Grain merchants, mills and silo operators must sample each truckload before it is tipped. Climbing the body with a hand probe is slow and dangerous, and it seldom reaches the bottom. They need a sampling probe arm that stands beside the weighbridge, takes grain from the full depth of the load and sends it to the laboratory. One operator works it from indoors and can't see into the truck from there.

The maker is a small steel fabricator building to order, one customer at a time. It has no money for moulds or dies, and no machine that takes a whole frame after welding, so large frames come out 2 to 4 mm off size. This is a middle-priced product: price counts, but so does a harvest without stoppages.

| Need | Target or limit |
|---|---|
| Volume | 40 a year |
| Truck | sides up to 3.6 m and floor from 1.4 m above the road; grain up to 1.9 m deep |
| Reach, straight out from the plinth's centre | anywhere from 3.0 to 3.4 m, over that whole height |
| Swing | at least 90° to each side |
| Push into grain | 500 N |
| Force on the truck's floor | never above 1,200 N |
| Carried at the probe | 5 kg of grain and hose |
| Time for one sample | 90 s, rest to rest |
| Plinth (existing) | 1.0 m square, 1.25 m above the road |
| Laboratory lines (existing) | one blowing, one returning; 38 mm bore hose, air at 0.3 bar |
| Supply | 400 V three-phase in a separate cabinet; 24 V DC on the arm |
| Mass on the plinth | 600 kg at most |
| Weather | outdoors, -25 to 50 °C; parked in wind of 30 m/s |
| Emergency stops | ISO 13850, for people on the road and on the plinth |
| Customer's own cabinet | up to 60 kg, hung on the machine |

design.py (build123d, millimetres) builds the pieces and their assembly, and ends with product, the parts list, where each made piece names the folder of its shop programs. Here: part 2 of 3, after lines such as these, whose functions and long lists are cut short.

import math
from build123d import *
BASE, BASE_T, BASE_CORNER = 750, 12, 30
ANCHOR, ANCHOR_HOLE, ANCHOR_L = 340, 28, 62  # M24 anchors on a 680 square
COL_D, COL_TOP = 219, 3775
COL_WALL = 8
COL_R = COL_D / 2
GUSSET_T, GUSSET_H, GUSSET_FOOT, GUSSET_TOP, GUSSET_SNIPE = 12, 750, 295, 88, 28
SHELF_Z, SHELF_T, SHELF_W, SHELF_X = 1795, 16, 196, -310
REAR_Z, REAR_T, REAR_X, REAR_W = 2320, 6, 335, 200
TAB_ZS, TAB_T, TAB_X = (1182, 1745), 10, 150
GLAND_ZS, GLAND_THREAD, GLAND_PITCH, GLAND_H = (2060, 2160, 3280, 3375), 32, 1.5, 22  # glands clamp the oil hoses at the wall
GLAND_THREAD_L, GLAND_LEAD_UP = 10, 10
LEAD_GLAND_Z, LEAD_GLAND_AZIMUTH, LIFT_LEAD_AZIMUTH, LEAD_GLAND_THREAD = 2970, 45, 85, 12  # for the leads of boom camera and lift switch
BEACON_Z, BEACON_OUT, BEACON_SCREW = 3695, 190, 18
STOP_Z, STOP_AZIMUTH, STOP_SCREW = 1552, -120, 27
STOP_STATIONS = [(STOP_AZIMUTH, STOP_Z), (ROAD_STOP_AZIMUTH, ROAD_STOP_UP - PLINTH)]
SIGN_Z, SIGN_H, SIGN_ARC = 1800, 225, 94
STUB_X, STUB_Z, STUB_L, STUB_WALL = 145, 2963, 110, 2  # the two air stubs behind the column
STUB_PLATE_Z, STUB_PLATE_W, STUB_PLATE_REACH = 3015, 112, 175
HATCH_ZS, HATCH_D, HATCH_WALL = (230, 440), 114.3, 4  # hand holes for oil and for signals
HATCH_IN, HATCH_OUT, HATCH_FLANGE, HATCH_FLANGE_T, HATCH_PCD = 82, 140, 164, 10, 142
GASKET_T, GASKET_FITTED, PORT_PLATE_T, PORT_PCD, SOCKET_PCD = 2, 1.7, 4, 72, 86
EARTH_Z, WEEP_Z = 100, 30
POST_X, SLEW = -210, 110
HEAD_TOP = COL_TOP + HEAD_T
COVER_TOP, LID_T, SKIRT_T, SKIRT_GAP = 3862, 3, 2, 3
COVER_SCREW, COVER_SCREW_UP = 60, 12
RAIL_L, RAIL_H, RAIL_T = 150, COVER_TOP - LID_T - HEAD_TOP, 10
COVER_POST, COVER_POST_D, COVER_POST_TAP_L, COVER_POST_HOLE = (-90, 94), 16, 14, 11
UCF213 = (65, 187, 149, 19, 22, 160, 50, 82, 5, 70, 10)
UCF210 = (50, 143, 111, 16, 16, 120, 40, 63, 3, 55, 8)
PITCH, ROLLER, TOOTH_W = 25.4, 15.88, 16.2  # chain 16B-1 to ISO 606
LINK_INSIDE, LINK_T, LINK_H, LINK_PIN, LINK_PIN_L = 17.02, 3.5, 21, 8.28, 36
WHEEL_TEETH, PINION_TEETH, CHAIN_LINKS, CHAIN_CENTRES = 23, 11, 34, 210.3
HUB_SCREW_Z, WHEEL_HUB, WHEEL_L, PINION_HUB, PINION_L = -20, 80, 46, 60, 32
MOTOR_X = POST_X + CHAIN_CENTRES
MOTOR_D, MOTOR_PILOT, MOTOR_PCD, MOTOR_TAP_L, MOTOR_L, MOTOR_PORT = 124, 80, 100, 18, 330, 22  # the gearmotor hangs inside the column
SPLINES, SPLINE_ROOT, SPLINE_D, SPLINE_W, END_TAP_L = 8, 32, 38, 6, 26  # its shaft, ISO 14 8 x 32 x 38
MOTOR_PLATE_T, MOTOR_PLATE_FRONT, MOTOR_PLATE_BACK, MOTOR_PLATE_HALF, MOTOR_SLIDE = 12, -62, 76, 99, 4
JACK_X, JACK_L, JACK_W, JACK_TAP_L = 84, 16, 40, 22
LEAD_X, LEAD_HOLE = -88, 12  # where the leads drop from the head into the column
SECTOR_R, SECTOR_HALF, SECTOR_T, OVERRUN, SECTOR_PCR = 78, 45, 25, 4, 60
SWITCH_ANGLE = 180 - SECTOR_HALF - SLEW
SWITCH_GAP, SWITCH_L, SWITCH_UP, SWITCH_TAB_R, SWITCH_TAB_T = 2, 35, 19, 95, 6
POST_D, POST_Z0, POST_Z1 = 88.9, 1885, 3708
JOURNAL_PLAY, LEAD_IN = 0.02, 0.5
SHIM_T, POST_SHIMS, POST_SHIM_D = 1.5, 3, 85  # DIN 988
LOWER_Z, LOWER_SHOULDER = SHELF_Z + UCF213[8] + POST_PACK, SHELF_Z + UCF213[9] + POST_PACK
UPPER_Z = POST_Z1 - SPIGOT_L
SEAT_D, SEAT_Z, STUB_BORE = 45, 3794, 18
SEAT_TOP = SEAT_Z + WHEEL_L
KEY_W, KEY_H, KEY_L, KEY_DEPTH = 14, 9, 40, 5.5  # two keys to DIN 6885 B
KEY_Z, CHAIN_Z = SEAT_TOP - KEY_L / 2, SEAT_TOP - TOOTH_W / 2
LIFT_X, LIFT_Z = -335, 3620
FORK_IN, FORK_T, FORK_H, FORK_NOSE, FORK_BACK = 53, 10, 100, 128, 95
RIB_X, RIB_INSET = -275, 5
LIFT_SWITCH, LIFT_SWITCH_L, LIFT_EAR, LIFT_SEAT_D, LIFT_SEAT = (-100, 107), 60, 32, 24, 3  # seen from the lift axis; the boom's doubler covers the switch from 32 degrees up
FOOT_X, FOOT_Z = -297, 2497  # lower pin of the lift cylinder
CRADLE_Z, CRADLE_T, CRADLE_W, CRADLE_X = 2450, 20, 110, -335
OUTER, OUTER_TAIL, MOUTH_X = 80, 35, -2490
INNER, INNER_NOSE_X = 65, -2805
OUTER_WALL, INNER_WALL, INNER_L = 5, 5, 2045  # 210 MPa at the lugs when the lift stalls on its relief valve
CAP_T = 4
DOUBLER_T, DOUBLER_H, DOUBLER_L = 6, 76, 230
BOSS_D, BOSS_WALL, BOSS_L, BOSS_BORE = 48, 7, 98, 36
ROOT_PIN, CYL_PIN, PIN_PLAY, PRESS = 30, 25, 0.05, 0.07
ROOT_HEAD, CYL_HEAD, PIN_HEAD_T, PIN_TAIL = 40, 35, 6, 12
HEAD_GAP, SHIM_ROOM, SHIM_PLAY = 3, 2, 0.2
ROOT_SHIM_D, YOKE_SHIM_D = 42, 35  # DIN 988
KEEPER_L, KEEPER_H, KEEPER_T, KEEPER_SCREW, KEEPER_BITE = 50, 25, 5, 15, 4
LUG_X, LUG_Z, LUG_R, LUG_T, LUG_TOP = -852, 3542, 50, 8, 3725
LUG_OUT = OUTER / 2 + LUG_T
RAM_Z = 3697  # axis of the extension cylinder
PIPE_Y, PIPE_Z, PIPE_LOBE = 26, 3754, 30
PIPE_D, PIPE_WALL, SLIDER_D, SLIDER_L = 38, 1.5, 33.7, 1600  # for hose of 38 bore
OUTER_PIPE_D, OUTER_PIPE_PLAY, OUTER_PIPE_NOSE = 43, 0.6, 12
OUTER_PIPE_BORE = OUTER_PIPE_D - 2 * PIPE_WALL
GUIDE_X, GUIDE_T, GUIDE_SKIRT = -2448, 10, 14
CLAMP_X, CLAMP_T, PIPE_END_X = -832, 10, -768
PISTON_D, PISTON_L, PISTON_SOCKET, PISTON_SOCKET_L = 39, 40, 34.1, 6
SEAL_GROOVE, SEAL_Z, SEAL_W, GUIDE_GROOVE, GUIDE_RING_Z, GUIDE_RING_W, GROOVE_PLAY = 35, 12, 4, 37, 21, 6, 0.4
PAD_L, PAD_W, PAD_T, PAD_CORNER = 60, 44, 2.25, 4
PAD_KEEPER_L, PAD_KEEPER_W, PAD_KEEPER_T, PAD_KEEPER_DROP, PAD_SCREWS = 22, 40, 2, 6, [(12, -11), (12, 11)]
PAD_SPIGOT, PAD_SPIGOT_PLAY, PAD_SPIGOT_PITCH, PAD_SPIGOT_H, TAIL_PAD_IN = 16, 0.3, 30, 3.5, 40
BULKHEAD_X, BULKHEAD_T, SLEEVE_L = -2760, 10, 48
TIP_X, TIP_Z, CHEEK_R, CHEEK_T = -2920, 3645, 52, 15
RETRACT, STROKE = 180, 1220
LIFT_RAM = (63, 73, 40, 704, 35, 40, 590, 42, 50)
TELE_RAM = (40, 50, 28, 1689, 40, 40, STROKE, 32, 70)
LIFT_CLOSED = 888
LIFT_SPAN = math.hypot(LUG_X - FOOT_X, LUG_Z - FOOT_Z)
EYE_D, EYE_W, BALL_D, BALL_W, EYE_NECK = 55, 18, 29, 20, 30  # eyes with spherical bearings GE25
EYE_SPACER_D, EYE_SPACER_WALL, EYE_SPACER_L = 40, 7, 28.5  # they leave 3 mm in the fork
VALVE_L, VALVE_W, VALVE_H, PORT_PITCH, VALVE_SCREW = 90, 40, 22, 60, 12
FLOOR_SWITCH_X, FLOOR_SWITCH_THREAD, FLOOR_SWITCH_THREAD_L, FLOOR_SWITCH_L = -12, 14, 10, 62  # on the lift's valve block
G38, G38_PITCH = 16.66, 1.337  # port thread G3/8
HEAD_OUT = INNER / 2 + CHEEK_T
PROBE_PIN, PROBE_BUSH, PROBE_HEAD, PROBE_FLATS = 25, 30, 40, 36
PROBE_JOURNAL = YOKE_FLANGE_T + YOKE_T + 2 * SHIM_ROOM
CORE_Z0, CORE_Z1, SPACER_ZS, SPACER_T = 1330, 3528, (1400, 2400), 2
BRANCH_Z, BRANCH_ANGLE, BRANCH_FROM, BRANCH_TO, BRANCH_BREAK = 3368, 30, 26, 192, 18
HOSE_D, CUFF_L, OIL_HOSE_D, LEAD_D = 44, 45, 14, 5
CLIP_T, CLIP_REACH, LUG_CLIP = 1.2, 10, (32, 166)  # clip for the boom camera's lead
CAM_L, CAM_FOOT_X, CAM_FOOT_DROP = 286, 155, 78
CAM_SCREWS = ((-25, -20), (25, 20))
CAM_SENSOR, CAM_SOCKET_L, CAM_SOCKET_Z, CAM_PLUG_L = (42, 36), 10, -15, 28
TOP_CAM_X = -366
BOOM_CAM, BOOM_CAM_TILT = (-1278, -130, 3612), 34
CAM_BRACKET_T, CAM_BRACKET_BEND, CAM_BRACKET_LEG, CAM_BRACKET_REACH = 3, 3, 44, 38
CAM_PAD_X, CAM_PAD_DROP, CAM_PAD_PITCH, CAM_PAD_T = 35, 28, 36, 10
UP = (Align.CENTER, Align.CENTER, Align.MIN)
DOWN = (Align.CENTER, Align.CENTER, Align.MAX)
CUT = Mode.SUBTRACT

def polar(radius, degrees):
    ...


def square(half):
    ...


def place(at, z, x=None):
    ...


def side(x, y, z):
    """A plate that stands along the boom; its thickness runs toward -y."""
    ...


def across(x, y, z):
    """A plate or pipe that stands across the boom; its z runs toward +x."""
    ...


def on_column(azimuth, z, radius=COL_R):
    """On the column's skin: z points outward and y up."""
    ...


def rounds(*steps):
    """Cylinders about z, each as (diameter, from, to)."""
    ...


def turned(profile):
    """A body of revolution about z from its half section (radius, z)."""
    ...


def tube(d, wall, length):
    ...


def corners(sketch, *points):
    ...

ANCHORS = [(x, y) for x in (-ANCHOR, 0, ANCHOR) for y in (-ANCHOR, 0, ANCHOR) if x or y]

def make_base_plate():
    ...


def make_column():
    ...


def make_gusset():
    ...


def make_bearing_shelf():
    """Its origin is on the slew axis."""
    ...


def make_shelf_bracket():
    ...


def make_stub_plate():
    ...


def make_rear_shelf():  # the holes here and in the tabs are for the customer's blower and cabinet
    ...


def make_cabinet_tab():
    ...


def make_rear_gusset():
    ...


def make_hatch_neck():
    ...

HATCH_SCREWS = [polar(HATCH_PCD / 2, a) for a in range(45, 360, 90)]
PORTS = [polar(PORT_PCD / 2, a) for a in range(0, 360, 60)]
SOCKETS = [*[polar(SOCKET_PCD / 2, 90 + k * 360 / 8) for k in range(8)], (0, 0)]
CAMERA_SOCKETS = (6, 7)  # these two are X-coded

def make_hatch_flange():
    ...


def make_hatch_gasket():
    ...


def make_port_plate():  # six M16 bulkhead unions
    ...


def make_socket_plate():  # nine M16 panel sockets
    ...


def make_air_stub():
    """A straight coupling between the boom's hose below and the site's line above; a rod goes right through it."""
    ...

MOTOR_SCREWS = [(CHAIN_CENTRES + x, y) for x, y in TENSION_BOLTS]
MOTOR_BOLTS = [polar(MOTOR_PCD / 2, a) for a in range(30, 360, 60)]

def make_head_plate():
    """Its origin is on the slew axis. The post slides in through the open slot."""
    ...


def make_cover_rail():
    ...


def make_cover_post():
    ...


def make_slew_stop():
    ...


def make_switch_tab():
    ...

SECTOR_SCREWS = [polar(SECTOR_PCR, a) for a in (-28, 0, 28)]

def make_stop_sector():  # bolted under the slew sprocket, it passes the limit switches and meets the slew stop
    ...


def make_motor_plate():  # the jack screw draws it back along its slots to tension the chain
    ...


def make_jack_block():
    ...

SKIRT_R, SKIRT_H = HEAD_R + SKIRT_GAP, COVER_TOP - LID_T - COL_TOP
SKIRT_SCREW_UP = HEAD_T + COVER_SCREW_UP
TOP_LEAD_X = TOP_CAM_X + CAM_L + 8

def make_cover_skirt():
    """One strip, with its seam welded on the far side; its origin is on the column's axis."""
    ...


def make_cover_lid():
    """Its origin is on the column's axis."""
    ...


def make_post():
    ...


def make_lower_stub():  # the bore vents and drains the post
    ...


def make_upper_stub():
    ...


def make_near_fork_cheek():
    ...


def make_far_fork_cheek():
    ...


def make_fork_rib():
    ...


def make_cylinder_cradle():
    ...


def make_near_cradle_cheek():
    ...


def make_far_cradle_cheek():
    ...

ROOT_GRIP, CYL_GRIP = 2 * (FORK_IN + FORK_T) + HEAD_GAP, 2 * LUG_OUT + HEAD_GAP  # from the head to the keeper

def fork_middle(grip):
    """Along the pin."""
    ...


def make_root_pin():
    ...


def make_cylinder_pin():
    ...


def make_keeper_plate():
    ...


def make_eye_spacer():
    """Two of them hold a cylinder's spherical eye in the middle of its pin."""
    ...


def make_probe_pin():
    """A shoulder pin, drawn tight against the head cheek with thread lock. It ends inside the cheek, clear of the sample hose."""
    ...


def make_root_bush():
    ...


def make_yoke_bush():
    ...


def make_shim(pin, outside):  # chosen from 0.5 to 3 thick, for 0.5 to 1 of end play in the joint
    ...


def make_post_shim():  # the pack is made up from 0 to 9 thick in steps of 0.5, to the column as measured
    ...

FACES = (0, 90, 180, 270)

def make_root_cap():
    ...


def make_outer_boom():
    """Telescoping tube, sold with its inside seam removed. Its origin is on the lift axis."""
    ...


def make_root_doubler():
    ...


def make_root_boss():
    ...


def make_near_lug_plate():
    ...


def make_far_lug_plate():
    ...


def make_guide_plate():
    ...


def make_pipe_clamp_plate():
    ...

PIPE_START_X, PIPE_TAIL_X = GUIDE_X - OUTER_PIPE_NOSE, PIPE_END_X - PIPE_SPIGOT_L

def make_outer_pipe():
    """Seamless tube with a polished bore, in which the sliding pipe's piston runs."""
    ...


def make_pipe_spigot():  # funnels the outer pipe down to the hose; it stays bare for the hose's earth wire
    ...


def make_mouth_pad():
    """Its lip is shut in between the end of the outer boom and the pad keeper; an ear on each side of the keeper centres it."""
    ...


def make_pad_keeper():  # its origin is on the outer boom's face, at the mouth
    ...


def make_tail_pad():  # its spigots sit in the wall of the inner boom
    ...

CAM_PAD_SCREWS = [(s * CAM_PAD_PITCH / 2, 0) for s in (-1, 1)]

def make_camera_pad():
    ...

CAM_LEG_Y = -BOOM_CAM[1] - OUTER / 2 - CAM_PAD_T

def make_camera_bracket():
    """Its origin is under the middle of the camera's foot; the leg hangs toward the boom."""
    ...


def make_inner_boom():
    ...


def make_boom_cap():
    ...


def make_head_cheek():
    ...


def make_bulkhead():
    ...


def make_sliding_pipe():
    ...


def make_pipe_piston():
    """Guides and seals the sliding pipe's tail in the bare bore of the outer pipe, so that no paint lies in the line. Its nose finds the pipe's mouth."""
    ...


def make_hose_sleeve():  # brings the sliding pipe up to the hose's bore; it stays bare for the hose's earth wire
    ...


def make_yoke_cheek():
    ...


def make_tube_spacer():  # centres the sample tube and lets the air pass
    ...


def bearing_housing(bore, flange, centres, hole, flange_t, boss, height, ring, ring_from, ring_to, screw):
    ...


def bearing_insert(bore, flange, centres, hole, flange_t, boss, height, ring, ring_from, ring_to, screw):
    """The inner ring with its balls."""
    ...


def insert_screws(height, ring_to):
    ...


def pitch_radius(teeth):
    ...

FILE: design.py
def sprocket(teeth, hub, length):
    """The teeth lie about z = 0 with a gap on +x; the hub hangs below."""
    r = pitch_radius(teeth)
    with BuildPart() as part:
        with BuildSketch(Plane.XY.offset(-TOOTH_W / 2)):
            Circle(r + 0.2 * PITCH)
            with PolarLocations(r, teeth):
                Circle(ROLLER / 2 + 0.1, mode=CUT)
                Polygon((-3.4, 7.28), (-3.4, -7.28), (9.4, -13.3), (9.4, 13.3), align=None, mode=CUT)
        extrude(amount=TOOTH_W)
        add(rounds((hub, TOOTH_W / 2 - length, 0)))
    return part.part


def splines(play):
    with BuildSketch() as plan:
        Circle(SPLINE_ROOT / 2 + play)
        with PolarLocations(0, SPLINES):
            Rectangle(SPLINE_D, SPLINE_W + 2 * play, align=(Align.MIN, Align.CENTER))
        Circle(SPLINE_D / 2 + play, mode=Mode.INTERSECT)
    return plan.sketch


KEYWAYS, KEY_TOP = (90, -90), SEAT_D / 2 + KEY_H - KEY_DEPTH
PINION_SEAT = SEAT_TOP - PINION_L - HEAD_TOP
SHAFT_END = PINION_SEAT + PINION_L - 0.5


def make_slew_sprocket():  # a set screw bears on each key
    with BuildPart() as part:
        add(sprocket(WHEEL_TEETH, WHEEL_HUB, WHEEL_L))
        with BuildSketch():
            Circle(SEAT_D / 2)
            with Locations([Rot(Z=a) for a in KEYWAYS]):
                Rectangle(KEY_TOP + 0.3, KEY_W, align=(Align.MIN, Align.CENTER))
            with Locations(SECTOR_SCREWS):
                Circle(5.25)
        extrude(amount=WHEEL_L, both=True, mode=CUT)
        with Locations([Rot(Z=a) * across(0, 0, HUB_SCREW_Z) for a in KEYWAYS]):
            Cylinder(4, WHEEL_HUB, align=UP, mode=CUT)
    return part.part


def make_motor_sprocket():
    bore = splines(JOURNAL_PLAY)
    with BuildPart() as part:
        add(sprocket(PINION_TEETH, PINION_HUB, PINION_L))
        extrude(bore, amount=PINION_L, both=True, mode=CUT)
    return part.part


def chain_joints():
    """The centres of the rollers, from the far side of the slew sprocket round."""
    big, small = pitch_radius(WHEEL_TEETH), pitch_radius(PINION_TEETH)
    lean = math.degrees(math.asin((big - small) / CHAIN_CENTRES))
    on_big = [polar(big, 180 - k * 360 / WHEEL_TEETH) for k in range(int((90 + lean) * WHEEL_TEETH / 360) + 1)]
    on_small = [(CHAIN_CENTRES + x, y) for x, y in (polar(small, k * 360 / PINION_TEETH) for k in range(int((90 - lean) * PINION_TEETH / 360), -1, -1))]
    count = CHAIN_LINKS // 2 + 2 - len(on_big) - len(on_small)
    (ax, ay), (bx, by) = polar(big, 90 - lean), polar(small, 90 - lean)
    start, end = math.dist(on_big[-1], (ax, ay)), math.dist(on_small[0], (CHAIN_CENTRES + bx, by))
    run = math.dist((ax, ay), (CHAIN_CENTRES + bx, by))
    shares = [(k * (run + start + end) / count - start) / run for k in range(1, count)]
    half = on_big + [(ax + s * (CHAIN_CENTRES + bx - ax), ay + s * (by - ay)) for s in shares] + on_small
    return half + [(x, -y) for x, y in half[-2:0:-1]]


def make_chain():
    joints = chain_joints()
    links = list(zip(joints, joints[1:] + joints[:1]))
    with BuildPart() as part:
        for layer, chosen in enumerate((links[::2], links[1::2])):
            z = LINK_INSIDE / 2 + layer * LINK_T
            with BuildSketch(Plane.XY.offset(z), Plane.XY.offset(-z - LINK_T)):
                for a, b in chosen:
                    SlotCenterPoint(((a[0] + b[0]) / 2, (a[1] + b[1]) / 2), b, LINK_H)
            extrude(amount=LINK_T)
        with Locations(joints):
            Cylinder(ROLLER / 2, LINK_INSIDE)
            Cylinder(LINK_PIN / 2, LINK_PIN_L)
    return part.part


def make_motor_body():
    """From the flange's face at z = 0 downward: output bearings, planetary stage, brake, orbital motor and valve block."""
    with BuildPart() as part:
        add(rounds((MOTOR_PILOT, 0, 8), (MOTOR_D, -55, 0), (118, -95, -55), (108, -160, -95), (88, 40 - MOTOR_L, -160)))
        with Locations((0, 0, -MOTOR_L)):
            Box(60, 84, 40, align=UP)
        add(rounds((45.1, -5, 8), (60.1, -95.05, -4.95)), mode=CUT)
        with Locations(MOTOR_BOLTS):
            Cylinder(5, MOTOR_TAP_L, align=DOWN, mode=CUT)
        with Locations([(0, y, -MOTOR_L) for y in (-MOTOR_PORT, MOTOR_PORT)]):
            Cylinder(G38 / 2, 15, align=UP, mode=CUT)
    return part.part


def make_motor_shaft():  # the gearmotor's output
    section = Pos(0, 0, PINION_SEAT) * splines(0)
    with BuildPart() as part:
        add(rounds((45, -5, PINION_SEAT), (60, -95, -5)))
        extrude(section, amount=SHAFT_END - PINION_SEAT)
        add(rounds((12, SHAFT_END - END_TAP_L, SHAFT_END)), mode=CUT)
    return part.part


END_WASHER = (13.5, 44, 4)  # DIN 440, M12


def make_end_washer():
    bore, outside, thickness = END_WASHER
    return tube(outside, (outside - bore) / 2, thickness)


LID_WASHER = (6.4, 19, 2)


def make_lid_washer():
    bore, outside, thickness = LID_WASHER
    return tube(outside, (outside - bore) / 2, thickness)


def make_slew_key():
    with BuildPart() as part:
        Box(KEY_W, KEY_L, KEY_H, align=UP)
    return part.part


def make_limit_switch():
    """Its sensing face is z = 0."""
    with BuildPart() as part:
        Cylinder(6, SWITCH_L, align=UP)
    return part.part


def make_lift_switch():
    """Held in the far fork cheek by two nuts, it looks at the boom's doubler. Its sensing face is z = 0."""
    with BuildPart() as part:
        Cylinder(6, LIFT_SWITCH_L, align=UP)
    return part.part


# ================================================================ bought: hydraulics
def spherical_eye():
    """About y, with its neck toward +z."""
    with BuildPart() as part:
        Cylinder(EYE_D / 2, EYE_W, rotation=(90, 0, 0))
        Box(EYE_NECK, EYE_W, EYE_NECK, align=UP)
        Cylinder(BALL_D / 2, BALL_W, rotation=(90, 0, 0))
        Cylinder(CYL_PIN / 2, BALL_W, rotation=(90, 0, 0), mode=CUT)
    return part.part


def cylinder_barrel(bore, barrel, rod, length, piston, start, stroke, pad, port, port_side):
    """Along +z from the foot pin, which lies along y. port_side turns the port pad from +x."""
    end, feed = start + piston + stroke, barrel / 2 + 4
    with BuildPart() as part:
        add(rounds((barrel, EYE_NECK, length - 24), (barrel - 6, length - 24, length)))
        add(spherical_eye())
        with Locations(Rot(Z=port_side) * Pos(0, 0, port + PORT_PITCH / 2)):
            Box(pad, VALVE_W, VALVE_L, align=(Align.MIN, Align.CENTER, Align.CENTER))
        with Locations((0, feed, port + PORT_PITCH)):
            Cylinder(5, end - port - PORT_PITCH, align=UP)  # feed tube to the rod side
        with Locations((0, feed - 2, port + PORT_PITCH), (0, feed - 2, end)):
            Box(16, 14, 20)
        add(rounds((bore, start, end), (rod + 2, end, length - 36), (rod + 0.1, end, length)), mode=CUT)
        with Locations([valve_seat(pad, port, port_side) * Pos(0, y, 0) for y in (-VALVE_SCREW, VALVE_SCREW)]):
            Cylinder(3, 10, align=DOWN, mode=CUT)
    return part.part


def valve_seat(pad, port, port_side):
    return Rot(Z=port_side) * place((pad, 0, port + PORT_PITCH / 2), (1, 0, 0), (0, 0, 1))


def make_lift_barrel():
    return cylinder_barrel(*LIFT_RAM, 180)


def make_extension_barrel():
    return cylinder_barrel(*TELE_RAM, -90)


def make_lift_rod():
    """Its origin is the middle of the eye."""
    bore, _, rod, _, piston, start, *_ = LIFT_RAM
    with BuildPart() as part:
        add(rounds((rod, start - LIFT_CLOSED, -EYE_NECK), (bore - 0.1, start - LIFT_CLOSED, start + piston - LIFT_CLOSED)))
        add(spherical_eye(), rotation=(0, 180, 0))
    return part.part


def make_extension_rod():
    """Its origin is the shoulder that bears on the bulkhead."""
    bore, _, rod, _, piston, start, *_ = TELE_RAM
    foot = start + RETRACT - (LUG_X - BULKHEAD_X - BULKHEAD_T)
    with BuildPart() as part:
        add(rounds((rod, foot, 0), (bore - 0.1, foot, foot + piston), (16, 0, 38)))
    return part.part


def valve_block():
    with BuildPart() as part:
        Box(VALVE_L, VALVE_W, VALVE_H, align=UP)
        chamfer(part.edges().filter_by(Axis.Z), 2)
        with Locations([(s * PORT_PITCH / 2, 0, VALVE_H) for s in (-1, 1)]):
            Cylinder(G38 / 2, 14, align=DOWN, mode=CUT)
        with Locations([(0, y, VALVE_H) for y in (-VALVE_SCREW, VALVE_SCREW)]):
            CounterBoreHole(3.3, 5.5, 4)
    return part.part


def cartridge_head(flats, cap):
    """What shows of a screw-in valve: its hexagon and the cap over its adjuster."""
    with BuildPart() as part:
        with BuildSketch():
            RegularPolygon(flats / 2, 6, major_radius=False)
        extrude(amount=5)
        Cylinder(flats / 2 - 1.5, cap, align=UP)
    return part.part


FLOOR_SWITCH_SEAT = side(FLOOR_SWITCH_X, -VALVE_W / 2, VALVE_H / 2)


def make_counterbalance_valve():
    """The cartridge's spring room is vented through its cap, so that back pressure in the return hose doesn't raise its setting."""
    head = cartridge_head(17, 12)
    with BuildPart() as part:
        add(valve_block())
        with Locations(across(VALVE_L / 2, 0, VALVE_H / 2)):
            add(head)
            Cylinder(1.5, 12, align=UP, mode=CUT)
        with Locations(FLOOR_SWITCH_SEAT):
            Cylinder(FLOOR_SWITCH_THREAD / 2, FLOOR_SWITCH_THREAD_L + 1, align=DOWN, mode=CUT)  # drilled to both hose ports
    return part.part


def make_check_valve():
    """A thermal relief lets each side of the cylinder off past its check, into the hose."""
    head = cartridge_head(13, 10)
    with BuildPart() as part:
        add(valve_block())
        with Locations([across(VALVE_L / 2, s * VALVE_W / 4, VALVE_H / 2) for s in (-1, 1)]):
            add(head)
    return part.part


def make_floor_switch():  # with its M12 plug
    with BuildPart() as part:
        with BuildSketch():
            RegularPolygon(9.5, 6, major_radius=False)
        extrude(amount=8)
        add(rounds((FLOOR_SWITCH_THREAD, -FLOOR_SWITCH_THREAD_L, 0), (18, 8, 34), (15, 34, 50), (9, 50, FLOOR_SWITCH_L)))
    return part.part


BANJO_UP, BANJO_OUT, UNION_L, SOCKET_L = 9, 38, 30, 22


def make_banjo():
    """Banjo bolt and eye, with the hose's ferrule along +x."""
    with BuildPart() as part:
        add(rounds((G38, -11, 0), (24, 0, 2 * BANJO_UP)))
        with BuildSketch(Plane.XY.offset(2 * BANJO_UP)):
            RegularPolygon(11, 6, major_radius=False)
        extrude(amount=7)
        with Locations(across(0, 0, BANJO_UP)):
            add(rounds((12, 0, 18), (17, 18, BANJO_OUT)))
    return part.part


def make_hose_union(thread, length):
    """A straight union with the hose's nut and ferrule above it."""
    with BuildPart() as part:
        with BuildSketch():
            RegularPolygon(11, 6, major_radius=False)
        extrude(amount=7)
        add(rounds((thread, -length, 0), (17, 7, UNION_L)))
        add(rounds((8, -length, UNION_L)), mode=CUT)
    return part.part


def make_grease_nipple():
    with BuildPart() as part:
        with BuildSketch():
            RegularPolygon(4.5, 6, major_radius=False)
        extrude(amount=3)
        add(rounds((8, -5.5, 0), (4.5, 3, 6), (6.5, 6, 9.5)))
    return part.part


# ================================================================ bought: hoses and electrics
def make_hose_cuff():
    return tube(HOSE_D, (HOSE_D - PIPE_D) / 2 + 0.2, CUFF_L)


def make_hose_clamp():
    """Drawn tight into the cuff, with its worm housing on +y."""
    with BuildPart() as part:
        add(tube(HOSE_D + 1.4, 0.9, 12))
        with Locations((0, HOSE_D / 2 + 3.5, 6)):
            Cylinder(3.5, 22, rotation=(0, 90, 0))
    return part.part


def make_pipe_seal():  # its two lips are drawn into the outer pipe's bore
    root, lip = SEAL_GROOVE / 2, OUTER_PIPE_BORE / 2 + 0.35
    return turned([(root, 0), (lip - 0.5, 0), (lip, 0.6), (lip - 1, SEAL_W / 2), (lip, SEAL_W - 0.6), (lip - 0.5, SEAL_W), (root, SEAL_W)])


def make_guide_ring():
    with BuildPart() as part:
        add(tube(OUTER_PIPE_BORE - 0.1, (OUTER_PIPE_BORE - 0.1 - GUIDE_GROOVE) / 2, GUIDE_RING_W))
        Box(OUTER_PIPE_BORE, 2, GUIDE_RING_W, align=(Align.MIN, Align.CENTER, Align.MIN), mode=CUT)
    return part.part


def make_pipe_wiper():  # it grips the outer pipe's end at z = 0; its lip keeps rain and dust out
    seat, lip, depth = OUTER_PIPE_D / 2 - 0.5, SLIDER_D / 2 - 0.15, OUTER_PIPE_NOSE - 2
    return turned([(seat, depth), (seat, 0), (OUTER_PIPE_BORE / 2, 0), (lip, -4), (lip, -5), (seat + 2.5, -2), (seat + 2.5, depth)])


def make_grommet(hole, bore, wall, lip, proud):
    """Its groove runs from z = 0 down through the wall."""
    r, b = hole / 2, bore / 2
    return turned([(b, -wall - 2), (r + 1, -wall - 2), (r + 1, -wall), (r, -wall), (r, 0), (r + lip, 0), (r + lip, proud / 3), (b + 2, proud), (b, proud)])


def split_gland(*bores):
    """Its halves close round a hose that has its ends on, and its cap nut squeezes the insert. bores: (diameter, offset along y)."""
    with BuildPart() as part:
        with BuildSketch():
            RegularPolygon(18, 6, major_radius=False)
        extrude(amount=5)
        add(rounds((GLAND_THREAD, -GLAND_THREAD_L, 0), (38, 5, GLAND_H)))
        fillet(part.edges().group_by(Axis.Z)[-1], 6)
        for d, y in bores:
            with Locations((0, y, 0)):
                Cylinder(d / 2, 2 * GLAND_H, mode=CUT)
    return part.part


def make_hose_gland():
    return split_gland((OIL_HOSE_D, 0))


def make_twin_gland():  # the floor switch's lead passes above the hose
    return split_gland((OIL_HOSE_D, 0), (LEAD_D, GLAND_LEAD_UP))


def make_lead_gland():
    with BuildPart() as part:
        with BuildSketch():
            RegularPolygon(7.5, 6, major_radius=False)
        extrude(amount=3.5)
        add(rounds((LEAD_GLAND_THREAD, -8, 5.5)))
        add(turned([(0, 5.5), (8.35, 5.5), (8.35, 16), (6, GLAND_H), (0, GLAND_H)]))
        add(rounds((6.5, -8, 16), (LEAD_D, 16, GLAND_H)), mode=CUT)
    return part.part


def make_lead_clip():  # the lead runs along x
    loop = LEAD_D / 2 + CLIP_T
    with BuildPart() as part:
        with BuildSketch(Plane.YZ):
            with Locations((-5, 0)):
                Rectangle(CLIP_REACH + 5, CLIP_T, align=(Align.MIN, Align.MIN))
            with Locations((CLIP_REACH, loop - 0.1)):
                Circle(loop - 0.1)
                Circle(LEAD_D / 2, mode=CUT)
        extrude(amount=5, both=True)
        Cylinder(2.65, CLIP_T, align=UP, mode=CUT)
    return part.part


def make_panel_socket():
    """M12 socket for a 16 mm hole, with the lead's plug on its inner side."""
    with BuildPart() as part:
        with BuildSketch():
            RegularPolygon(9.5, 6, major_radius=False)
        extrude(amount=5)
        add(rounds((16, -16, 0), (13, 5, SOCKET_L)))
        add(rounds((9, -16, -6)), mode=CUT)
        with Locations((4, 0, -16)):
            Box(2, 1.5, 10, align=UP)  # coding key
    return part.part


def make_network_socket():
    """The same shell with the cross of the X coding, which no A-coded plug passes."""
    with BuildPart() as part:
        add(make_panel_socket())
        with Locations([Pos(0, 0, -16) * Rot(Z=a) for a in (-45, 45)]):
            Box(10, 0.8, 10, align=UP)
    return part.part


def camera_section(width, bottom, top, corner):
    with BuildSketch() as plan:
        with Locations((0, bottom)):
            Rectangle(width, top - bottom, align=(Align.CENTER, Align.MIN))
        fillet(plan.vertices().group_by(Axis.Y)[-1], corner)
        fillet(plan.vertices().group_by(Axis.Y)[0], 8)
    return plan.sketch


def make_camera_body():
    """The lens looks along -x from the origin."""
    with BuildPart() as part:
        for x, sizes in ((0, (126, -56, 58, 11)), (175, (126, -56, 58, 11)), (200, (114, -50, 52, 14)), (CAM_L, (100, -38, 44, 18))):
            with BuildSketch(Plane.YZ.offset(x)):
                add(camera_section(*sizes))
        loft(ruled=True)
        with Locations(across(0, 0, 0)):
            Cylinder(39, 4, align=UP, mode=CUT)
        with Locations(across(0, *CAM_SENSOR)):
            Cylinder(7, 4, align=UP, mode=CUT)
        with Locations(across(CAM_L, 0, CAM_SOCKET_Z)):
            Cylinder(6, CAM_SOCKET_L, align=UP)  # M12 socket
        with Locations([(x, y, -22) for x in range(215, 270, 12) for y in (-56, 56)]):
            Box(5, 14, 22, mode=CUT)  # cooling flutes
    return part.part


def make_camera_plug():
    return turned([(6, 0), (7.5, 0), (7.5, 12), (6.5, 13), (4, CAM_PLUG_L), (0, CAM_PLUG_L), (0, CAM_SOCKET_L), (6, CAM_SOCKET_L)])


def make_camera_hood():
    with BuildPart() as part:
        with BuildSketch(Plane.YZ.offset(-62)):
            add(camera_section(136, -80, 64, 15))
            add(camera_section(126, -90, 58, 11), mode=CUT)
        extrude(amount=252)
        with BuildSketch(Plane.XZ) as profile:
            Polygon((-62, 66), (-8, -66), (26, -66), (40, -56), (180, -56), (190, 66), align=None)
            fillet(corners(profile, (-8, -66), (26, -66)), 12)
        extrude(amount=75, both=True, mode=Mode.INTERSECT)
        with Locations(side(125, 0, -28)):
            for s in (-1, 1):
                with Locations((0, 0, s * 68)):
                    Cylinder(5, 3)  # hood screws
    return part.part


def make_camera_bezel():
    return turned([(18, 4), (18, 0), (34, -3), (39, -3), (39, 4)])


def make_camera_lens():
    return turned([(0, 4), (0, -3), (10, -2), (18, 0), (18, 4)])


def make_light_sensor():
    return turned([(0, 4), (0, -2), (7, -1), (7, 4)])


def make_camera_foot():
    with BuildPart() as part:
        with BuildSketch():
            RectangleRounded(130, 70, 20)
        extrude(amount=CAM_FOOT_DROP - 56)
        with Locations(CAM_SCREWS):
            Cylinder(3, 14, align=UP, mode=CUT)
    return part.part


BEACON_SEAT, BEACON_ARM_T, BEACON_BASE_H = -17, 10, 84
BEACON_BOLTS = [(-22, 0), (22, 0)]


def make_beacon_arm():
    """A pole bracket; z points away from the column and y up."""
    out = BEACON_OUT - COL_R
    with BuildPart() as part:
        with Locations((0, 0, -6)):
            Box(62, -2 * BEACON_SEAT, 14, align=UP)
        with Locations((0, BEACON_SEAT, 0)):
            Box(22, BEACON_ARM_T, out, align=(Align.CENTER, Align.MIN, Align.MIN))
        with Locations(place((0, BEACON_SEAT, out), (0, 1, 0), (1, 0, 0))):
            Cylinder(39, BEACON_ARM_T, align=UP)
            with Locations(BEACON_BOLTS):
                Cylinder(2.75, BEACON_ARM_T, align=UP, mode=CUT)
        with Locations(place((0, 0, -COL_R), (0, 1, 0))):
            Cylinder(COL_R, 60, mode=CUT)
        with Locations((-BEACON_SCREW, 0), (BEACON_SCREW, 0)):
            Cylinder(2.75, 30, mode=CUT)
        add(rounds((LEAD_HOLE - 0.6, -COL_WALL - 1, 1)))  # lines the hole in the column
        Cylinder(3.5, 30, mode=CUT)
    return part.part


def make_beacon_base():
    with BuildPart() as part:
        add(turned([(0, 0), (39, 0), (41, 3), (41, 28), (39.5, 29), (39.5, 31), (41, 32), (41, BEACON_BASE_H - 4), (37, BEACON_BASE_H), (34, BEACON_BASE_H),
                    (34, BEACON_BASE_H - 5), (34.6, BEACON_BASE_H - 5), (34.6, BEACON_BASE_H - 8), (0, BEACON_BASE_H - 8)]))
        with Locations(BEACON_BOLTS):
            Cylinder(2.5, 13, align=UP, mode=CUT)
    return part.part


def make_beacon_lens():
    with BuildPart() as part:
        add(turned([(32, -8), (33.6, -8), (34.5, -5.05), (34, -5.05), (34, 77), (0, 77), (0, 72), (32, 72)]))  # its bead snaps into the base
        fillet(part.edges().filter_by(GeomType.CIRCLE).sort_by(Axis.Z)[-1], 7)
    return part.part


STOP_BOX, STOP_BOX_H, STOP_BOX_FLOOR, STOP_SADDLE, STOP_SEAM = 74, 53, 8, 8, 14


def make_stop_box():
    with BuildPart() as part:
        with BuildSketch(Plane.XY.offset(-STOP_SADDLE)):
            RectangleRounded(STOP_BOX, STOP_BOX, 8)
        extrude(amount=STOP_BOX_H + STOP_SADDLE)
        fillet(part.edges().group_by(Axis.Z)[-1], 3)
        with BuildSketch(Plane.XY.offset(STOP_SEAM)):
            Rectangle(STOP_BOX + 2, STOP_BOX + 2)
            RectangleRounded(STOP_BOX - 2, STOP_BOX - 2, 7, mode=CUT)
        extrude(amount=1, mode=CUT)  # the lid's seam
        with Locations(place((0, 0, -COL_R), (0, 1, 0))):
            Cylinder(COL_R, 100, mode=CUT)  # pole saddle
        add(rounds((LEAD_HOLE - 0.6, -COL_WALL - 1, 1)))  # lines the hole in the column
        add(rounds((7, -COL_WALL - 1, 0)), mode=CUT)
        with Locations((0, -STOP_SCREW, STOP_BOX_H), (0, STOP_SCREW, STOP_BOX_H)):
            CounterBoreHole(2.75, 5, STOP_BOX_H - STOP_BOX_FLOOR)
    return part.part


def make_stop_button():
    return turned([(0, 0), (11, 0), (11, 10), (15, 12), (15, 19), (11, 23), (0, 24)])


def make_warning_sign():
    with BuildPart() as part:
        with BuildSketch(Plane.XZ):
            with Locations((COL_R, 0)):
                Rectangle(1, SIGN_H, align=(Align.MIN, Align.MIN))
        revolve(axis=Axis.Z, revolution_arc=SIGN_ARC)
    return part.part


def make_anchor_cap():
    with BuildPart() as part:
        add(turned([(0, 0), (25, 0), (24, 40), (20, 64), (0, 64)]))
        fillet(part.edges().filter_by(GeomType.CIRCLE).sort_by(Axis.Z)[-1], 12)
        with BuildSketch():
            RegularPolygon(17.9, 6, major_radius=False)
        extrude(amount=22, mode=CUT)
        Cylinder(14, 54, align=UP, mode=CUT)
    return part.part


# ================================================================ bought: fasteners
HEX = {8: (13, 5.3), 10: (16, 6.4), 12: (18, 7.5), 14: (21, 8.8), 16: (24, 10), 24: (36, 15)}  # across flats, height of a bolt's head
WASHER = {8: (8.4, 16, 1.6), 12: (13, 24, 2.5), 16: (17, 30, 3), 24: (25, 44, 4)}


def hexagon(d, height):
    flats = HEX[d][0]
    with BuildPart() as part:
        with BuildSketch():
            RegularPolygon(flats / 2, 6, major_radius=False)
        extrude(amount=height)
        edge = 0.062 * flats
        add(turned([(0, 0), (flats / 2, 0), (0.58 * flats, edge), (0.58 * flats, height - edge), (flats / 2, height), (0, height)]), mode=Mode.INTERSECT)
    return part.part


def shank(d, length):
    return turned([(0, -length), (d / 2 - 0.6, -length), (d / 2, 0.6 - length), (d / 2, 0), (0, 0)])


def make_bolt(d, length):
    with BuildPart() as part:
        add(hexagon(d, HEX[d][1]))
        add(shank(d, length))
    return part.part


def socket_screw(d, length, head, key, depth):
    with BuildPart() as part:
        add(shank(d, length))
        if head:
            add(turned([(0, 0), *head, (0, head[-1][1])]))
        with BuildSketch(Plane.XY.offset(head[-1][1] if head else 0)):
            RegularPolygon(key / 2, 6, major_radius=False)
        extrude(amount=-depth, mode=CUT)
    return part.part


def make_cap_screw(d, length):
    r = {5: 4.25, 6: 5}[d]
    return socket_screw(d, length, [(r, 0), (r, 0.9 * d), (0.9 * r, d)], d - 1, 0.55 * d)


def make_button_screw(d, length):
    r = {5: 4.75, 6: 5.25}[d]
    return socket_screw(d, length, [(r, 0), (r, 0.08 * d), (0.9 * r, 0.22 * d), (0.42 * d, 0.55 * d)], d - 2, d / 3)


def make_set_screw(d, length):
    return socket_screw(d, length, None, d / 2, 0.39 * length)


def make_nut(d, height, collar=0):
    with BuildPart() as part:
        add(hexagon(d, height))
        if collar:
            add(turned([(0, height), (0.47 * HEX[d][0], height), (0.4 * HEX[d][0], height + collar), (0, height + collar)]))
        Cylinder(d / 2, height + collar, align=UP, mode=CUT)
    return part.part


def make_washer(d):
    bore, outside, thickness = WASHER[d]
    return tube(outside, (outside - bore) / 2, thickness)


if __name__ == "__main__":
    FLIP = Rot(X=180)
    SIDES = (-1, 1)
    slew_axis = Pos(POST_X, 0, 0)
    lower_bearing, upper_bearing = Pos(POST_X, 0, SHELF_Z), Pos(POST_X, 0, COL_TOP) * FLIP
    motor, wheel, pinion = Pos(MOTOR_X, 0, HEAD_TOP), Pos(POST_X, 0, CHAIN_Z) * Rot(Z=180), Pos(MOTOR_X, 0, CHAIN_Z)
    switches = [slew_axis * on_column(s * SWITCH_ANGLE, HEAD_TOP, 0) for s in SIDES]
    hatches = [across(HATCH_OUT, 0, z) for z in HATCH_ZS]
    oil_ports, signal_ports = ([h * Pos(x, y, GASKET_FITTED) * FLIP for x, y in places] for h, places in zip(hatches, (PORTS, SOCKETS)))
    beacon_arm, stop_boxes = on_column(-90, BEACON_Z), [on_column(*station) for station in STOP_STATIONS]
    glands, lead_gland = [on_column(-90, z) for z in GLAND_ZS], on_column(LEAD_GLAND_AZIMUTH, LEAD_GLAND_Z)
    lift_gland = on_column(LIFT_LEAD_AZIMUTH, LEAD_GLAND_Z)
    lift_switch = place((LIFT_X + LIFT_SWITCH[0], OUTER / 2 + DOUBLER_T + SWITCH_GAP, LIFT_Z + LIFT_SWITCH[1]), (0, 1, 0), (1, 0, 0))
    beacon = Pos(0, -BEACON_OUT, BEACON_Z + BEACON_SEAT + BEACON_ARM_T)
    lift_axis = Vector(LUG_X - FOOT_X, 0, LUG_Z - FOOT_Z).normalized()
    lift_ram = place((FOOT_X, 0, FOOT_Z), lift_axis, (lift_axis.Z, 0, -lift_axis.X))
    tele_ram = place((LUG_X, 0, RAM_Z), (-1, 0, 0), (0, 0, 1))
    lift_valve, tele_valve = lift_ram * valve_seat(*LIFT_RAM[-2:], 180), tele_ram * valve_seat(*TELE_RAM[-2:], -90)
    banjos = [valve * Pos(s * PORT_PITCH / 2, 0, VALVE_H) * Rot(Z=turn) for valve, turn in ((lift_valve, -115), (tele_valve, 105)) for s in SIDES]
    floor_switch = lift_valve * FLOOR_SWITCH_SEAT
    # Pins from the near side: the root pin, then those of the cylinders.
    root_pin = side(LIFT_X, fork_middle(ROOT_GRIP), LIFT_Z)
    cylinder_pins = [side(x, fork_middle(CYL_GRIP), z) for x, z in ((FOOT_X, FOOT_Z), (LUG_X, LUG_Z), (LUG_X, RAM_Z))]
    pins = [(root_pin, ROOT_PIN, ROOT_GRIP), *[(p, CYL_PIN, CYL_GRIP) for p in cylinder_pins]]

    keepers = [p * Pos(0, KEEPER_BITE - d / 2, -grip) * Rot(Y=180) for p, d, grip in pins]
    clip = place((LUG_X + LUG_CLIP[0], LUG_OUT, LUG_Z + LUG_CLIP[1]), (0, 1, 0), (-1, 0, 0))
    eye_spacers = [p * Pos(0, 0, fork_middle(CYL_GRIP) + s * (BALL_W + OUTER) / 4 - EYE_SPACER_L / 2) for p in cylinder_pins for s in SIDES]
    pistons = [across(BULKHEAD_X - SLEEVE_L + SLIDER_L - PISTON_SOCKET_L, s * PIPE_Y, PIPE_Z) for s in SIDES]
    boom_faces = [Pos(0, 0, LIFT_Z) * Rot(X=a) for a in FACES]
    probe_pins = [place((TIP_X, s * (HEAD_OUT + PROBE_JOURNAL), TIP_Z), (0, s, 0), (1, 0, 0)) for s in SIDES]
    branch = Pos(TIP_X, 0, BRANCH_Z) * Rot(Y=-BRANCH_ANGLE)
    cameras = [Pos(TOP_CAM_X, 0, COVER_TOP + CAM_FOOT_DROP), Pos(BOOM_CAM) * Rot(Y=-BOOM_CAM_TILT)]
    camera_feet = [c * Pos(CAM_FOOT_X, 0, -CAM_FOOT_DROP) for c in cameras]
    camera_plugs = [c * across(CAM_L, 0, CAM_SOCKET_Z) for c in cameras]
    camera_pad = camera_feet[1] * side(CAM_PAD_X, CAM_LEG_Y + CAM_PAD_T, -CAM_PAD_DROP)
    # The pipe ends that carry a hose, z pointing into it.
    stub_ends = [place((STUB_X, s * PIPE_Y, STUB_Z), (0, 0, -1), (0, s, 0)) * Rot(Z=-90 * s) for s in SIDES]
    pipe_ends = [
        branch * Pos(0, 0, BRANCH_TO) * Rot(Z=90), Pos(TIP_X, 0, CORE_Z1),
        *[place((BULKHEAD_X - SLEEVE_L, s * PIPE_Y, PIPE_Z), (-1, 0, 0), (0, -1, 0)) for s in SIDES],
        *[across(PIPE_END_X, s * PIPE_Y, PIPE_Z) for s in SIDES],
        *stub_ends,
    ]

    gusset, tab, neck, flange, gasket = make_gusset(), make_cabinet_tab(), make_hatch_neck(), make_hatch_flange(), make_hatch_gasket()
    stub, switch_tab, rib, stop_box, stop_button = make_air_stub(), make_switch_tab(), make_fork_rib(), make_stop_box(), make_stop_button()
    cylinder_pin, keeper, probe_pin, root_bush, yoke_bush = make_cylinder_pin(), make_keeper_plate(), make_probe_pin(), make_root_bush(), make_yoke_bush()
    doubler, mouth_pad, pad_keeper, tail_pad, eye_spacer = make_root_doubler(), make_mouth_pad(), make_pad_keeper(), make_tail_pad(), make_eye_spacer()
    outer_pipe, spigot, piston, seal, guide_ring, wiper = make_outer_pipe(), make_pipe_spigot(), make_pipe_piston(), make_pipe_seal(), make_guide_ring(), make_pipe_wiper()
    head_cheek, slider, sleeve, yoke_cheek, spacer = make_head_cheek(), make_sliding_pipe(), make_hose_sleeve(), make_yoke_cheek(), make_tube_spacer()
    switch, banjo, nipple = make_limit_switch(), make_banjo(), make_grease_nipple()
    motor_union, bulkhead_union, socket, network_socket = make_hose_union(G38, 12), make_hose_union(16, 28), make_panel_socket(), make_network_socket()
    cuff, clamp, hose_gland, small_gland = make_hose_cuff(), make_hose_clamp(), make_hose_gland(), make_lead_gland()
    camera_parts = make_camera_body(), make_camera_hood(), make_camera_bezel(), make_camera_lens(), make_light_sensor(), make_camera_foot()
    anchor, anchor_cap, anchor_nut, port_nut, switch_nut = shank(24, ANCHOR_L), make_anchor_cap(), make_nut(24, 21.5), make_nut(16, 8), make_nut(12, 6)
    washers = {d: make_washer(d) for d in WASHER}
    bolts = {d: make_bolt(d, length) for d, length in ((8, 12), (10, 25), (12, 30), (14, 30), (16, 50))}
    button, hatch_screw, keeper_screw, valve_screw, small_screw = make_button_screw(6, 12), make_cap_screw(6, 16), make_cap_screw(6, 12), make_cap_screw(6, 25), make_cap_screw(5, 16)
    slew_key, camera_plug, beacon_screw = make_slew_key(), make_camera_plug(), make_cap_screw(5, 20)
    root_shim, yoke_shim, post_shim = make_shim(ROOT_PIN, ROOT_SHIM_D), make_shim(PROBE_PIN, YOKE_SHIM_D), make_post_shim()
    pad_screw, set_6, set_8, set_10 = make_button_screw(5, 6), make_set_screw(6, 8), make_set_screw(8, 10), make_set_screw(10, 10)

    assembly = Compound(children=[
        make_base_plate(),  # Base plate-1
        Pos(0, 0, BASE_T) * make_column(),  # Column-1
        *[Rot(Z=a) * side(COL_R, GUSSET_T / 2, BASE_T) * gusset for a in range(45, 360, 90)],  # Gusset
        Pos(POST_X, 0, SHELF_Z - SHELF_T) * make_bearing_shelf(),  # Bearing shelf-1
        side(-COL_R, GUSSET_T / 2, SHELF_Z - SHELF_T) * make_shelf_bracket(),  # Shelf bracket-1
        Pos(0, 0, REAR_Z - REAR_T) * make_rear_shelf(),  # Rear shelf-1
        side(COL_R, REAR_T / 2, REAR_Z - REAR_T) * make_rear_gusset(),  # Rear gusset-1
        *[Pos(0, 0, z) * tab for z in TAB_ZS],  # Cabinet tab
        *[across(HATCH_IN, 0, z) * neck for z in HATCH_ZS],  # Hatch neck
        *[h * Pos(0, 0, -HATCH_FLANGE_T) * flange for h in hatches],  # Hatch flange
        *[h * gasket for h in hatches],  # Hatch gasket
        hatches[0] * Pos(0, 0, GASKET_FITTED) * make_port_plate(),  # Port plate-1
        hatches[1] * Pos(0, 0, GASKET_FITTED) * make_socket_plate(),  # Socket plate-1
        *[h * Pos(x, y, GASKET_FITTED + PORT_PLATE_T) * hatch_screw for h in hatches for x, y in HATCH_SCREWS],  # Hatch screw, thread lock
        *[p * bulkhead_union for p in oil_ports],  # Bulkhead union
        *[p * socket for k, p in enumerate(signal_ports) if k not in CAMERA_SOCKETS],  # Panel socket
        *[signal_ports[k] * network_socket for k in CAMERA_SOCKETS],  # Network socket
        *[p * Pos(0, 0, -PORT_PLATE_T) * FLIP * port_nut for p in oil_ports + signal_ports],  # Port nut
        on_column(0, EARTH_Z) * washers[8],  # Earth washer-1
        on_column(0, EARTH_Z, COL_R + WASHER[8][2]) * bolts[8],  # Earth bolt-1
        Pos(0, 0, STUB_PLATE_Z) * make_stub_plate(),  # Stub plate-1
        *[Pos(STUB_X, s * PIPE_Y, STUB_Z) * stub for s in SIDES],  # Air stub
        *[Pos(x, y, ANCHOR_L) * anchor for x, y in ANCHORS],  # Anchor stud
        *[Pos(x, y, BASE_T) * washers[24] for x, y in ANCHORS],  # Anchor washer
        *[Pos(x, y, BASE_T + WASHER[24][2]) * anchor_nut for x, y in ANCHORS],  # Anchor nut
        *[Pos(x, y, BASE_T + WASHER[24][2]) * anchor_cap for x, y in ANCHORS],  # Anchor cap
        glands[0] * make_twin_gland(),  # Twin gland-1
        *[p * hose_gland for p in glands[1:]],  # Hose gland
        *[p * small_gland for p in (lead_gland, lift_gland)],  # Lead gland
        Pos(0, 0, SIGN_Z) * Rot(Z=-90 - SIGN_ARC / 2) * make_warning_sign(),  # Warning sign-1
        *[p * stop_box for p in stop_boxes],  # Stop box
        *[p * Pos(0, 0, STOP_BOX_H) * stop_button for p in stop_boxes],  # Stop button
        *[p * Pos(0, s * STOP_SCREW, STOP_BOX_FLOOR) * small_screw for p in stop_boxes for s in SIDES],  # Fitting screw
        beacon_arm * make_beacon_arm(),  # Beacon arm-1
        *[beacon_arm * Pos(s * BEACON_SCREW, 0, 8) * small_screw for s in SIDES],  # Fitting screw
        beacon * make_beacon_base(),  # Beacon base-1
        beacon * Pos(0, 0, BEACON_BASE_H) * make_beacon_lens(),  # Beacon lens-1
        *[beacon * Pos(x, y, -BEACON_ARM_T) * FLIP * beacon_screw for x, y in BEACON_BOLTS],  # Beacon screw

        Pos(POST_X, 0, COL_TOP) * make_head_plate(),  # Head plate-1
        side(POST_X / 2, RAIL_T - SKIRT_R, HEAD_TOP) * make_cover_rail(),  # Cover rail-1
        Pos(*COVER_POST, HEAD_TOP) * make_cover_post(),  # Cover post-1
        Pos(POST_X, 0, HEAD_TOP) * make_slew_stop(),  # Slew stop-1
        *[p * Pos(0, 0, SWITCH_TAB_R) * switch_tab for p in switches],  # Switch tab
        *[p * Pos(0, SWITCH_UP, SECTOR_R + SWITCH_GAP) * switch for p in switches],  # Limit switch
        *[p * Pos(0, SWITCH_UP, SWITCH_TAB_R + z) * switch_nut for p in switches for z in (-6, SWITCH_TAB_T)],  # Switch nut
        motor * make_motor_plate(),  # Motor plate-1
        *[Pos(POST_X + x, y, HEAD_TOP + MOTOR_PLATE_T) * washers[12] for x, y in MOTOR_SCREWS],  # Tension washer
        *[Pos(POST_X + x, y, HEAD_TOP + MOTOR_PLATE_T + WASHER[12][2]) * bolts[12] for x, y in MOTOR_SCREWS],  # Tension bolt 10.9, thread lock
        motor * make_motor_body(),  # Slew motor-1
        motor * make_motor_shaft(),  # Slew motor shaft-1
        *[motor * Pos(x, y, MOTOR_PLATE_T) * bolts[10] for x, y in MOTOR_BOLTS],  # Motor bolt, thread lock
        motor * Pos(JACK_X, 0, 0) * make_jack_block(),  # Jack block-1
        motor * across(JACK_X + JACK_L, 0, MOTOR_PLATE_T / 2) * make_cap_screw(6, 40),  # Jack screw, thread lock-1
        *[motor * Pos(0, s * MOTOR_PORT, -MOTOR_L) * FLIP * motor_union for s in SIDES],  # Motor union
        pinion * make_motor_sprocket(),  # Motor sprocket-1
        Pos(MOTOR_X, 0, SEAT_TOP) * make_end_washer(),  # End washer-1
        Pos(MOTOR_X, 0, SEAT_TOP + END_WASHER[2]) * make_bolt(12, 25),  # End bolt, thread lock-1
        Pos(POST_X, 0, CHAIN_Z) * make_chain(),  # Chain-1
        wheel * make_slew_sprocket(),  # Slew sprocket-1
        *[wheel * Rot(Z=a) * across(KEY_TOP + 10, 0, HUB_SCREW_Z) * set_8 for a in KEYWAYS],  # Set screw M8, thread lock
        wheel * Pos(0, 0, -TOOTH_W / 2 - SECTOR_T) * make_stop_sector(),  # Stop sector-1
        *[wheel * Pos(x, y, TOOTH_W / 2) * bolts[10] for x, y in SECTOR_SCREWS],  # Sector bolt, thread lock
        *[slew_axis * on_column(180 + a, KEY_Z, KEY_TOP - KEY_H) * slew_key for a in KEYWAYS],  # Slew key
        Pos(0, 0, COL_TOP) * make_cover_skirt(),  # Cover skirt-1
        Pos(0, 0, COVER_TOP - LID_T) * make_cover_lid(),  # Cover lid-1
        *[side(POST_X / 2 + s * COVER_SCREW, -SKIRT_R - SKIRT_T, COL_TOP + SKIRT_SCREW_UP) * button for s in SIDES],  # Cover screw, thread lock
        Pos(*COVER_POST, COVER_TOP) * make_lid_washer(),  # Lid washer-1
        Pos(*COVER_POST, COVER_TOP + LID_WASHER[2]) * hatch_screw,  # Lid screw, thread lock-1
        Pos(TOP_LEAD_X, 0, COVER_TOP) * make_grommet(LEAD_HOLE, LEAD_D, LID_T, 2.5, 4),  # Lead grommet-1

        lower_bearing * bearing_housing(*UCF213),  # Lower bearing housing-1
        lower_bearing * bearing_insert(*UCF213),  # Lower bearing insert-1
        *[lower_bearing * p * Pos(0, 0, (UCF213[0] - JOURNAL_PLAY) / 2 + 10) * set_10 for p in insert_screws(UCF213[6], UCF213[9])],  # Set screw M10, thread lock
        *[lower_bearing * Pos(x, y, UCF213[4]) * washers[16] for x, y in square(UCF213[2] / 2)],  # Lower bearing washer
        *[lower_bearing * Pos(x, y, UCF213[4] + WASHER[16][2]) * bolts[16] for x, y in square(UCF213[2] / 2)],  # Lower bearing bolt, thread lock
        upper_bearing * bearing_housing(*UCF210),  # Upper bearing housing-1
        upper_bearing * bearing_insert(*UCF210),  # Upper bearing insert-1
        *[upper_bearing * p * Pos(0, 0, (UCF210[0] - JOURNAL_PLAY) / 2 + 10) * set_8 for p in insert_screws(UCF210[6], UCF210[9])],  # Set screw M8, thread lock
        *[upper_bearing * Pos(x, y, UCF210[4]) * bolts[14] for x, y in square(UCF210[2] / 2)],  # Upper bearing bolt, thread lock

        Pos(POST_X, 0, POST_Z0) * make_post(),  # Post-1
        Pos(POST_X, 0, LOWER_Z) * make_lower_stub(),  # Lower stub-1
        *[Pos(POST_X, 0, LOWER_SHOULDER - (k + 1) * SHIM_T) * post_shim for k in range(POST_SHIMS)],  # Post shim
        Pos(POST_X, 0, UPPER_Z) * Rot(Z=90) * make_upper_stub(),  # Upper stub-1
        side(LIFT_X, -FORK_IN, LIFT_Z) * make_near_fork_cheek(),  # Near fork cheek-1
        side(LIFT_X, FORK_IN + FORK_T, LIFT_Z) * make_far_fork_cheek(),  # Far fork cheek-1
        *[Pos(POST_X, 0, LIFT_Z + s * (FORK_H / 2 - RIB_INSET - FORK_T / 2) - FORK_T / 2) * rib for s in SIDES],  # Fork rib
        Pos(POST_X, 0, CRADLE_Z - CRADLE_T) * make_cylinder_cradle(),  # Cylinder cradle-1
        side(FOOT_X, -OUTER / 2, FOOT_Z) * make_near_cradle_cheek(),  # Near cradle cheek-1
        side(FOOT_X, LUG_OUT, FOOT_Z) * make_far_cradle_cheek(),  # Far cradle cheek-1
        root_pin * make_root_pin(),  # Root pin-1
        *[side(LIFT_X, s * (FORK_IN - SHIM_ROOM / 2) + SHIM_T / 2, LIFT_Z) * root_shim for s in SIDES],  # Root shim
        lift_switch * make_lift_switch(),  # Lift switch-1
        *[lift_switch * Pos(0, 0, y - OUTER / 2 - DOUBLER_T - SWITCH_GAP) * switch_nut for y in (FORK_IN + LIFT_SEAT - 6, FORK_IN + FORK_T)],  # Lift switch nut
        *[p * cylinder_pin for p in cylinder_pins],  # Cylinder pin
        *[p * eye_spacer for p in eye_spacers],  # Eye spacer
        *[p * keeper for p in keepers],  # Keeper plate
        *[p * Pos(s * KEEPER_SCREW, -KEEPER_SCREW, KEEPER_T) * keeper_screw for p in keepers for s in SIDES],  # Keeper screw, thread lock
        *[p * Pos(0, 0, -grip - PIN_TAIL) * FLIP * nipple for p, _, grip in pins],  # Grease nipple
        clip * make_lead_clip(),  # Lead clip-1
        clip * Pos(0, 0, CLIP_T) * make_button_screw(5, 8),  # Clip screw, thread lock-1

        lift_ram * make_lift_barrel(),  # Lift cylinder barrel-1
        lift_ram * Pos(0, 0, LIFT_SPAN) * make_lift_rod(),  # Lift cylinder rod-1
        lift_valve * make_counterbalance_valve(),  # Counterbalance valve-1
        floor_switch * make_floor_switch(),  # Floor switch-1
        tele_ram * make_extension_barrel(),  # Extension cylinder barrel-1
        tele_ram * Pos(0, 0, LUG_X - BULKHEAD_X - BULKHEAD_T) * make_extension_rod(),  # Extension cylinder rod-1
        place((BULKHEAD_X, 0, RAM_Z), (-1, 0, 0)) * washers[16],  # Rod washer-1
        place((BULKHEAD_X - WASHER[16][2], 0, RAM_Z), (-1, 0, 0)) * make_nut(16, 14.8, 4.8),  # Rod nut-1
        tele_valve * make_check_valve(),  # Check valve-1
        *[p * Pos(0, s * VALVE_SCREW, VALVE_H - 4) * valve_screw for p in (lift_valve, tele_valve) for s in SIDES],  # Valve screw, thread lock
        *[p * banjo for p in banjos],  # Banjo

        Pos(LIFT_X, 0, LIFT_Z) * make_outer_boom(),  # Outer boom-1
        across(LIFT_X + OUTER_TAIL, 0, LIFT_Z) * make_root_cap(),  # Root cap-1
        *[place((LIFT_X, s * OUTER / 2, LIFT_Z), (0, s, 0), (1, 0, 0)) * doubler for s in SIDES],  # Root doubler
        side(LIFT_X, BOSS_L / 2, LIFT_Z) * make_root_boss(),  # Root boss-1
        *[place((LIFT_X, s * BOSS_L / 2, LIFT_Z), (0, s, 0)) * root_bush for s in SIDES],  # Root bush
        side(LUG_X, -OUTER / 2, LUG_Z) * make_near_lug_plate(),  # Near lug plate-1
        side(LUG_X, LUG_OUT, LUG_Z) * make_far_lug_plate(),  # Far lug plate-1
        across(GUIDE_X, 0, PIPE_Z) * make_guide_plate(),  # Guide plate-1
        across(CLAMP_X, 0, PIPE_Z) * make_pipe_clamp_plate(),  # Pipe clamp plate-1
        *[Pos(CLAMP_X + CLAMP_T / 2, s * PIPE_Y, PIPE_Z + OUTER_PIPE_D / 2 + 8) * set_6 for s in SIDES],  # Set screw M6, thread lock
        *[across(PIPE_START_X, s * PIPE_Y, PIPE_Z) * outer_pipe for s in SIDES],  # Outer pipe
        *[across(PIPE_TAIL_X, s * PIPE_Y, PIPE_Z) * spigot for s in SIDES],  # Pipe spigot
        *[across(PIPE_START_X, s * PIPE_Y, PIPE_Z) * wiper for s in SIDES],  # Pipe wiper
        *[p * Pos(MOUTH_X, 0, OUTER / 2 - OUTER_WALL - PAD_T) * mouth_pad for p in boom_faces],  # Mouth pad
        *[p * Pos(MOUTH_X, 0, OUTER / 2) * pad_keeper for p in boom_faces],  # Pad keeper
        *[p * Pos(MOUTH_X + x, y, OUTER / 2 + PAD_KEEPER_T) * pad_screw for p in boom_faces for x, y in PAD_SCREWS],  # Pad screw, thread lock
        camera_pad * make_camera_pad(),  # Camera pad-1
        camera_feet[1] * make_camera_bracket(),  # Camera bracket-1
        *[camera_pad * Pos(x, y, CAM_PAD_T + CAM_BRACKET_T) * button for x, y in CAM_PAD_SCREWS],  # Bracket screw, thread lock
        *[c * camera_parts[0] for c in cameras],  # Camera body
        *[c * camera_parts[1] for c in cameras],  # Camera hood
        *[c * across(0, 0, 0) * camera_parts[2] for c in cameras],  # Camera bezel
        *[c * across(0, 0, 0) * camera_parts[3] for c in cameras],  # Camera lens
        *[c * across(0, *CAM_SENSOR) * camera_parts[4] for c in cameras],  # Camera light sensor
        *[p * camera_parts[5] for p in camera_feet],  # Camera foot
        *[p * camera_plug for p in camera_plugs],  # Camera plug
        *[p * Pos(x, y, -LID_T) * FLIP * button for p in camera_feet for x, y in CAM_SCREWS],  # Camera screw, thread lock

        Pos(INNER_NOSE_X, 0, LIFT_Z) * make_inner_boom(),  # Inner boom-1
        across(INNER_NOSE_X - CAP_T, 0, LIFT_Z) * make_boom_cap(),  # Boom cap-1
        *[p * Pos(INNER_NOSE_X + INNER_L - TAIL_PAD_IN, 0, INNER / 2 + PAD_T) * FLIP * tail_pad for p in boom_faces],  # Tail pad
        *[place((TIP_X, s * INNER / 2, TIP_Z), (0, s, 0), (1, 0, 0)) * head_cheek for s in SIDES],  # Head cheek
        across(BULKHEAD_X, 0, PIPE_Z) * make_bulkhead(),  # Bulkhead-1
        *[across(BULKHEAD_X - SLEEVE_L, s * PIPE_Y, PIPE_Z) * slider for s in SIDES],  # Sliding pipe
        *[p * piston for p in pistons],  # Pipe piston
        *[p * Pos(0, 0, SEAL_Z + GROOVE_PLAY / 2) * seal for p in pistons],  # Pipe seal
        *[p * Pos(0, 0, GUIDE_RING_Z + GROOVE_PLAY / 2) * guide_ring for p in pistons],  # Guide ring
        *[across(BULKHEAD_X - SLEEVE_L, s * PIPE_Y, PIPE_Z) * sleeve for s in SIDES],  # Hose sleeve
        *[p * probe_pin for p in probe_pins],  # Probe pin
        *[side(TIP_X, s * (HEAD_OUT + SHIM_ROOM / 2) + SHIM_T / 2, TIP_Z) * yoke_shim for s in SIDES],  # Yoke shim
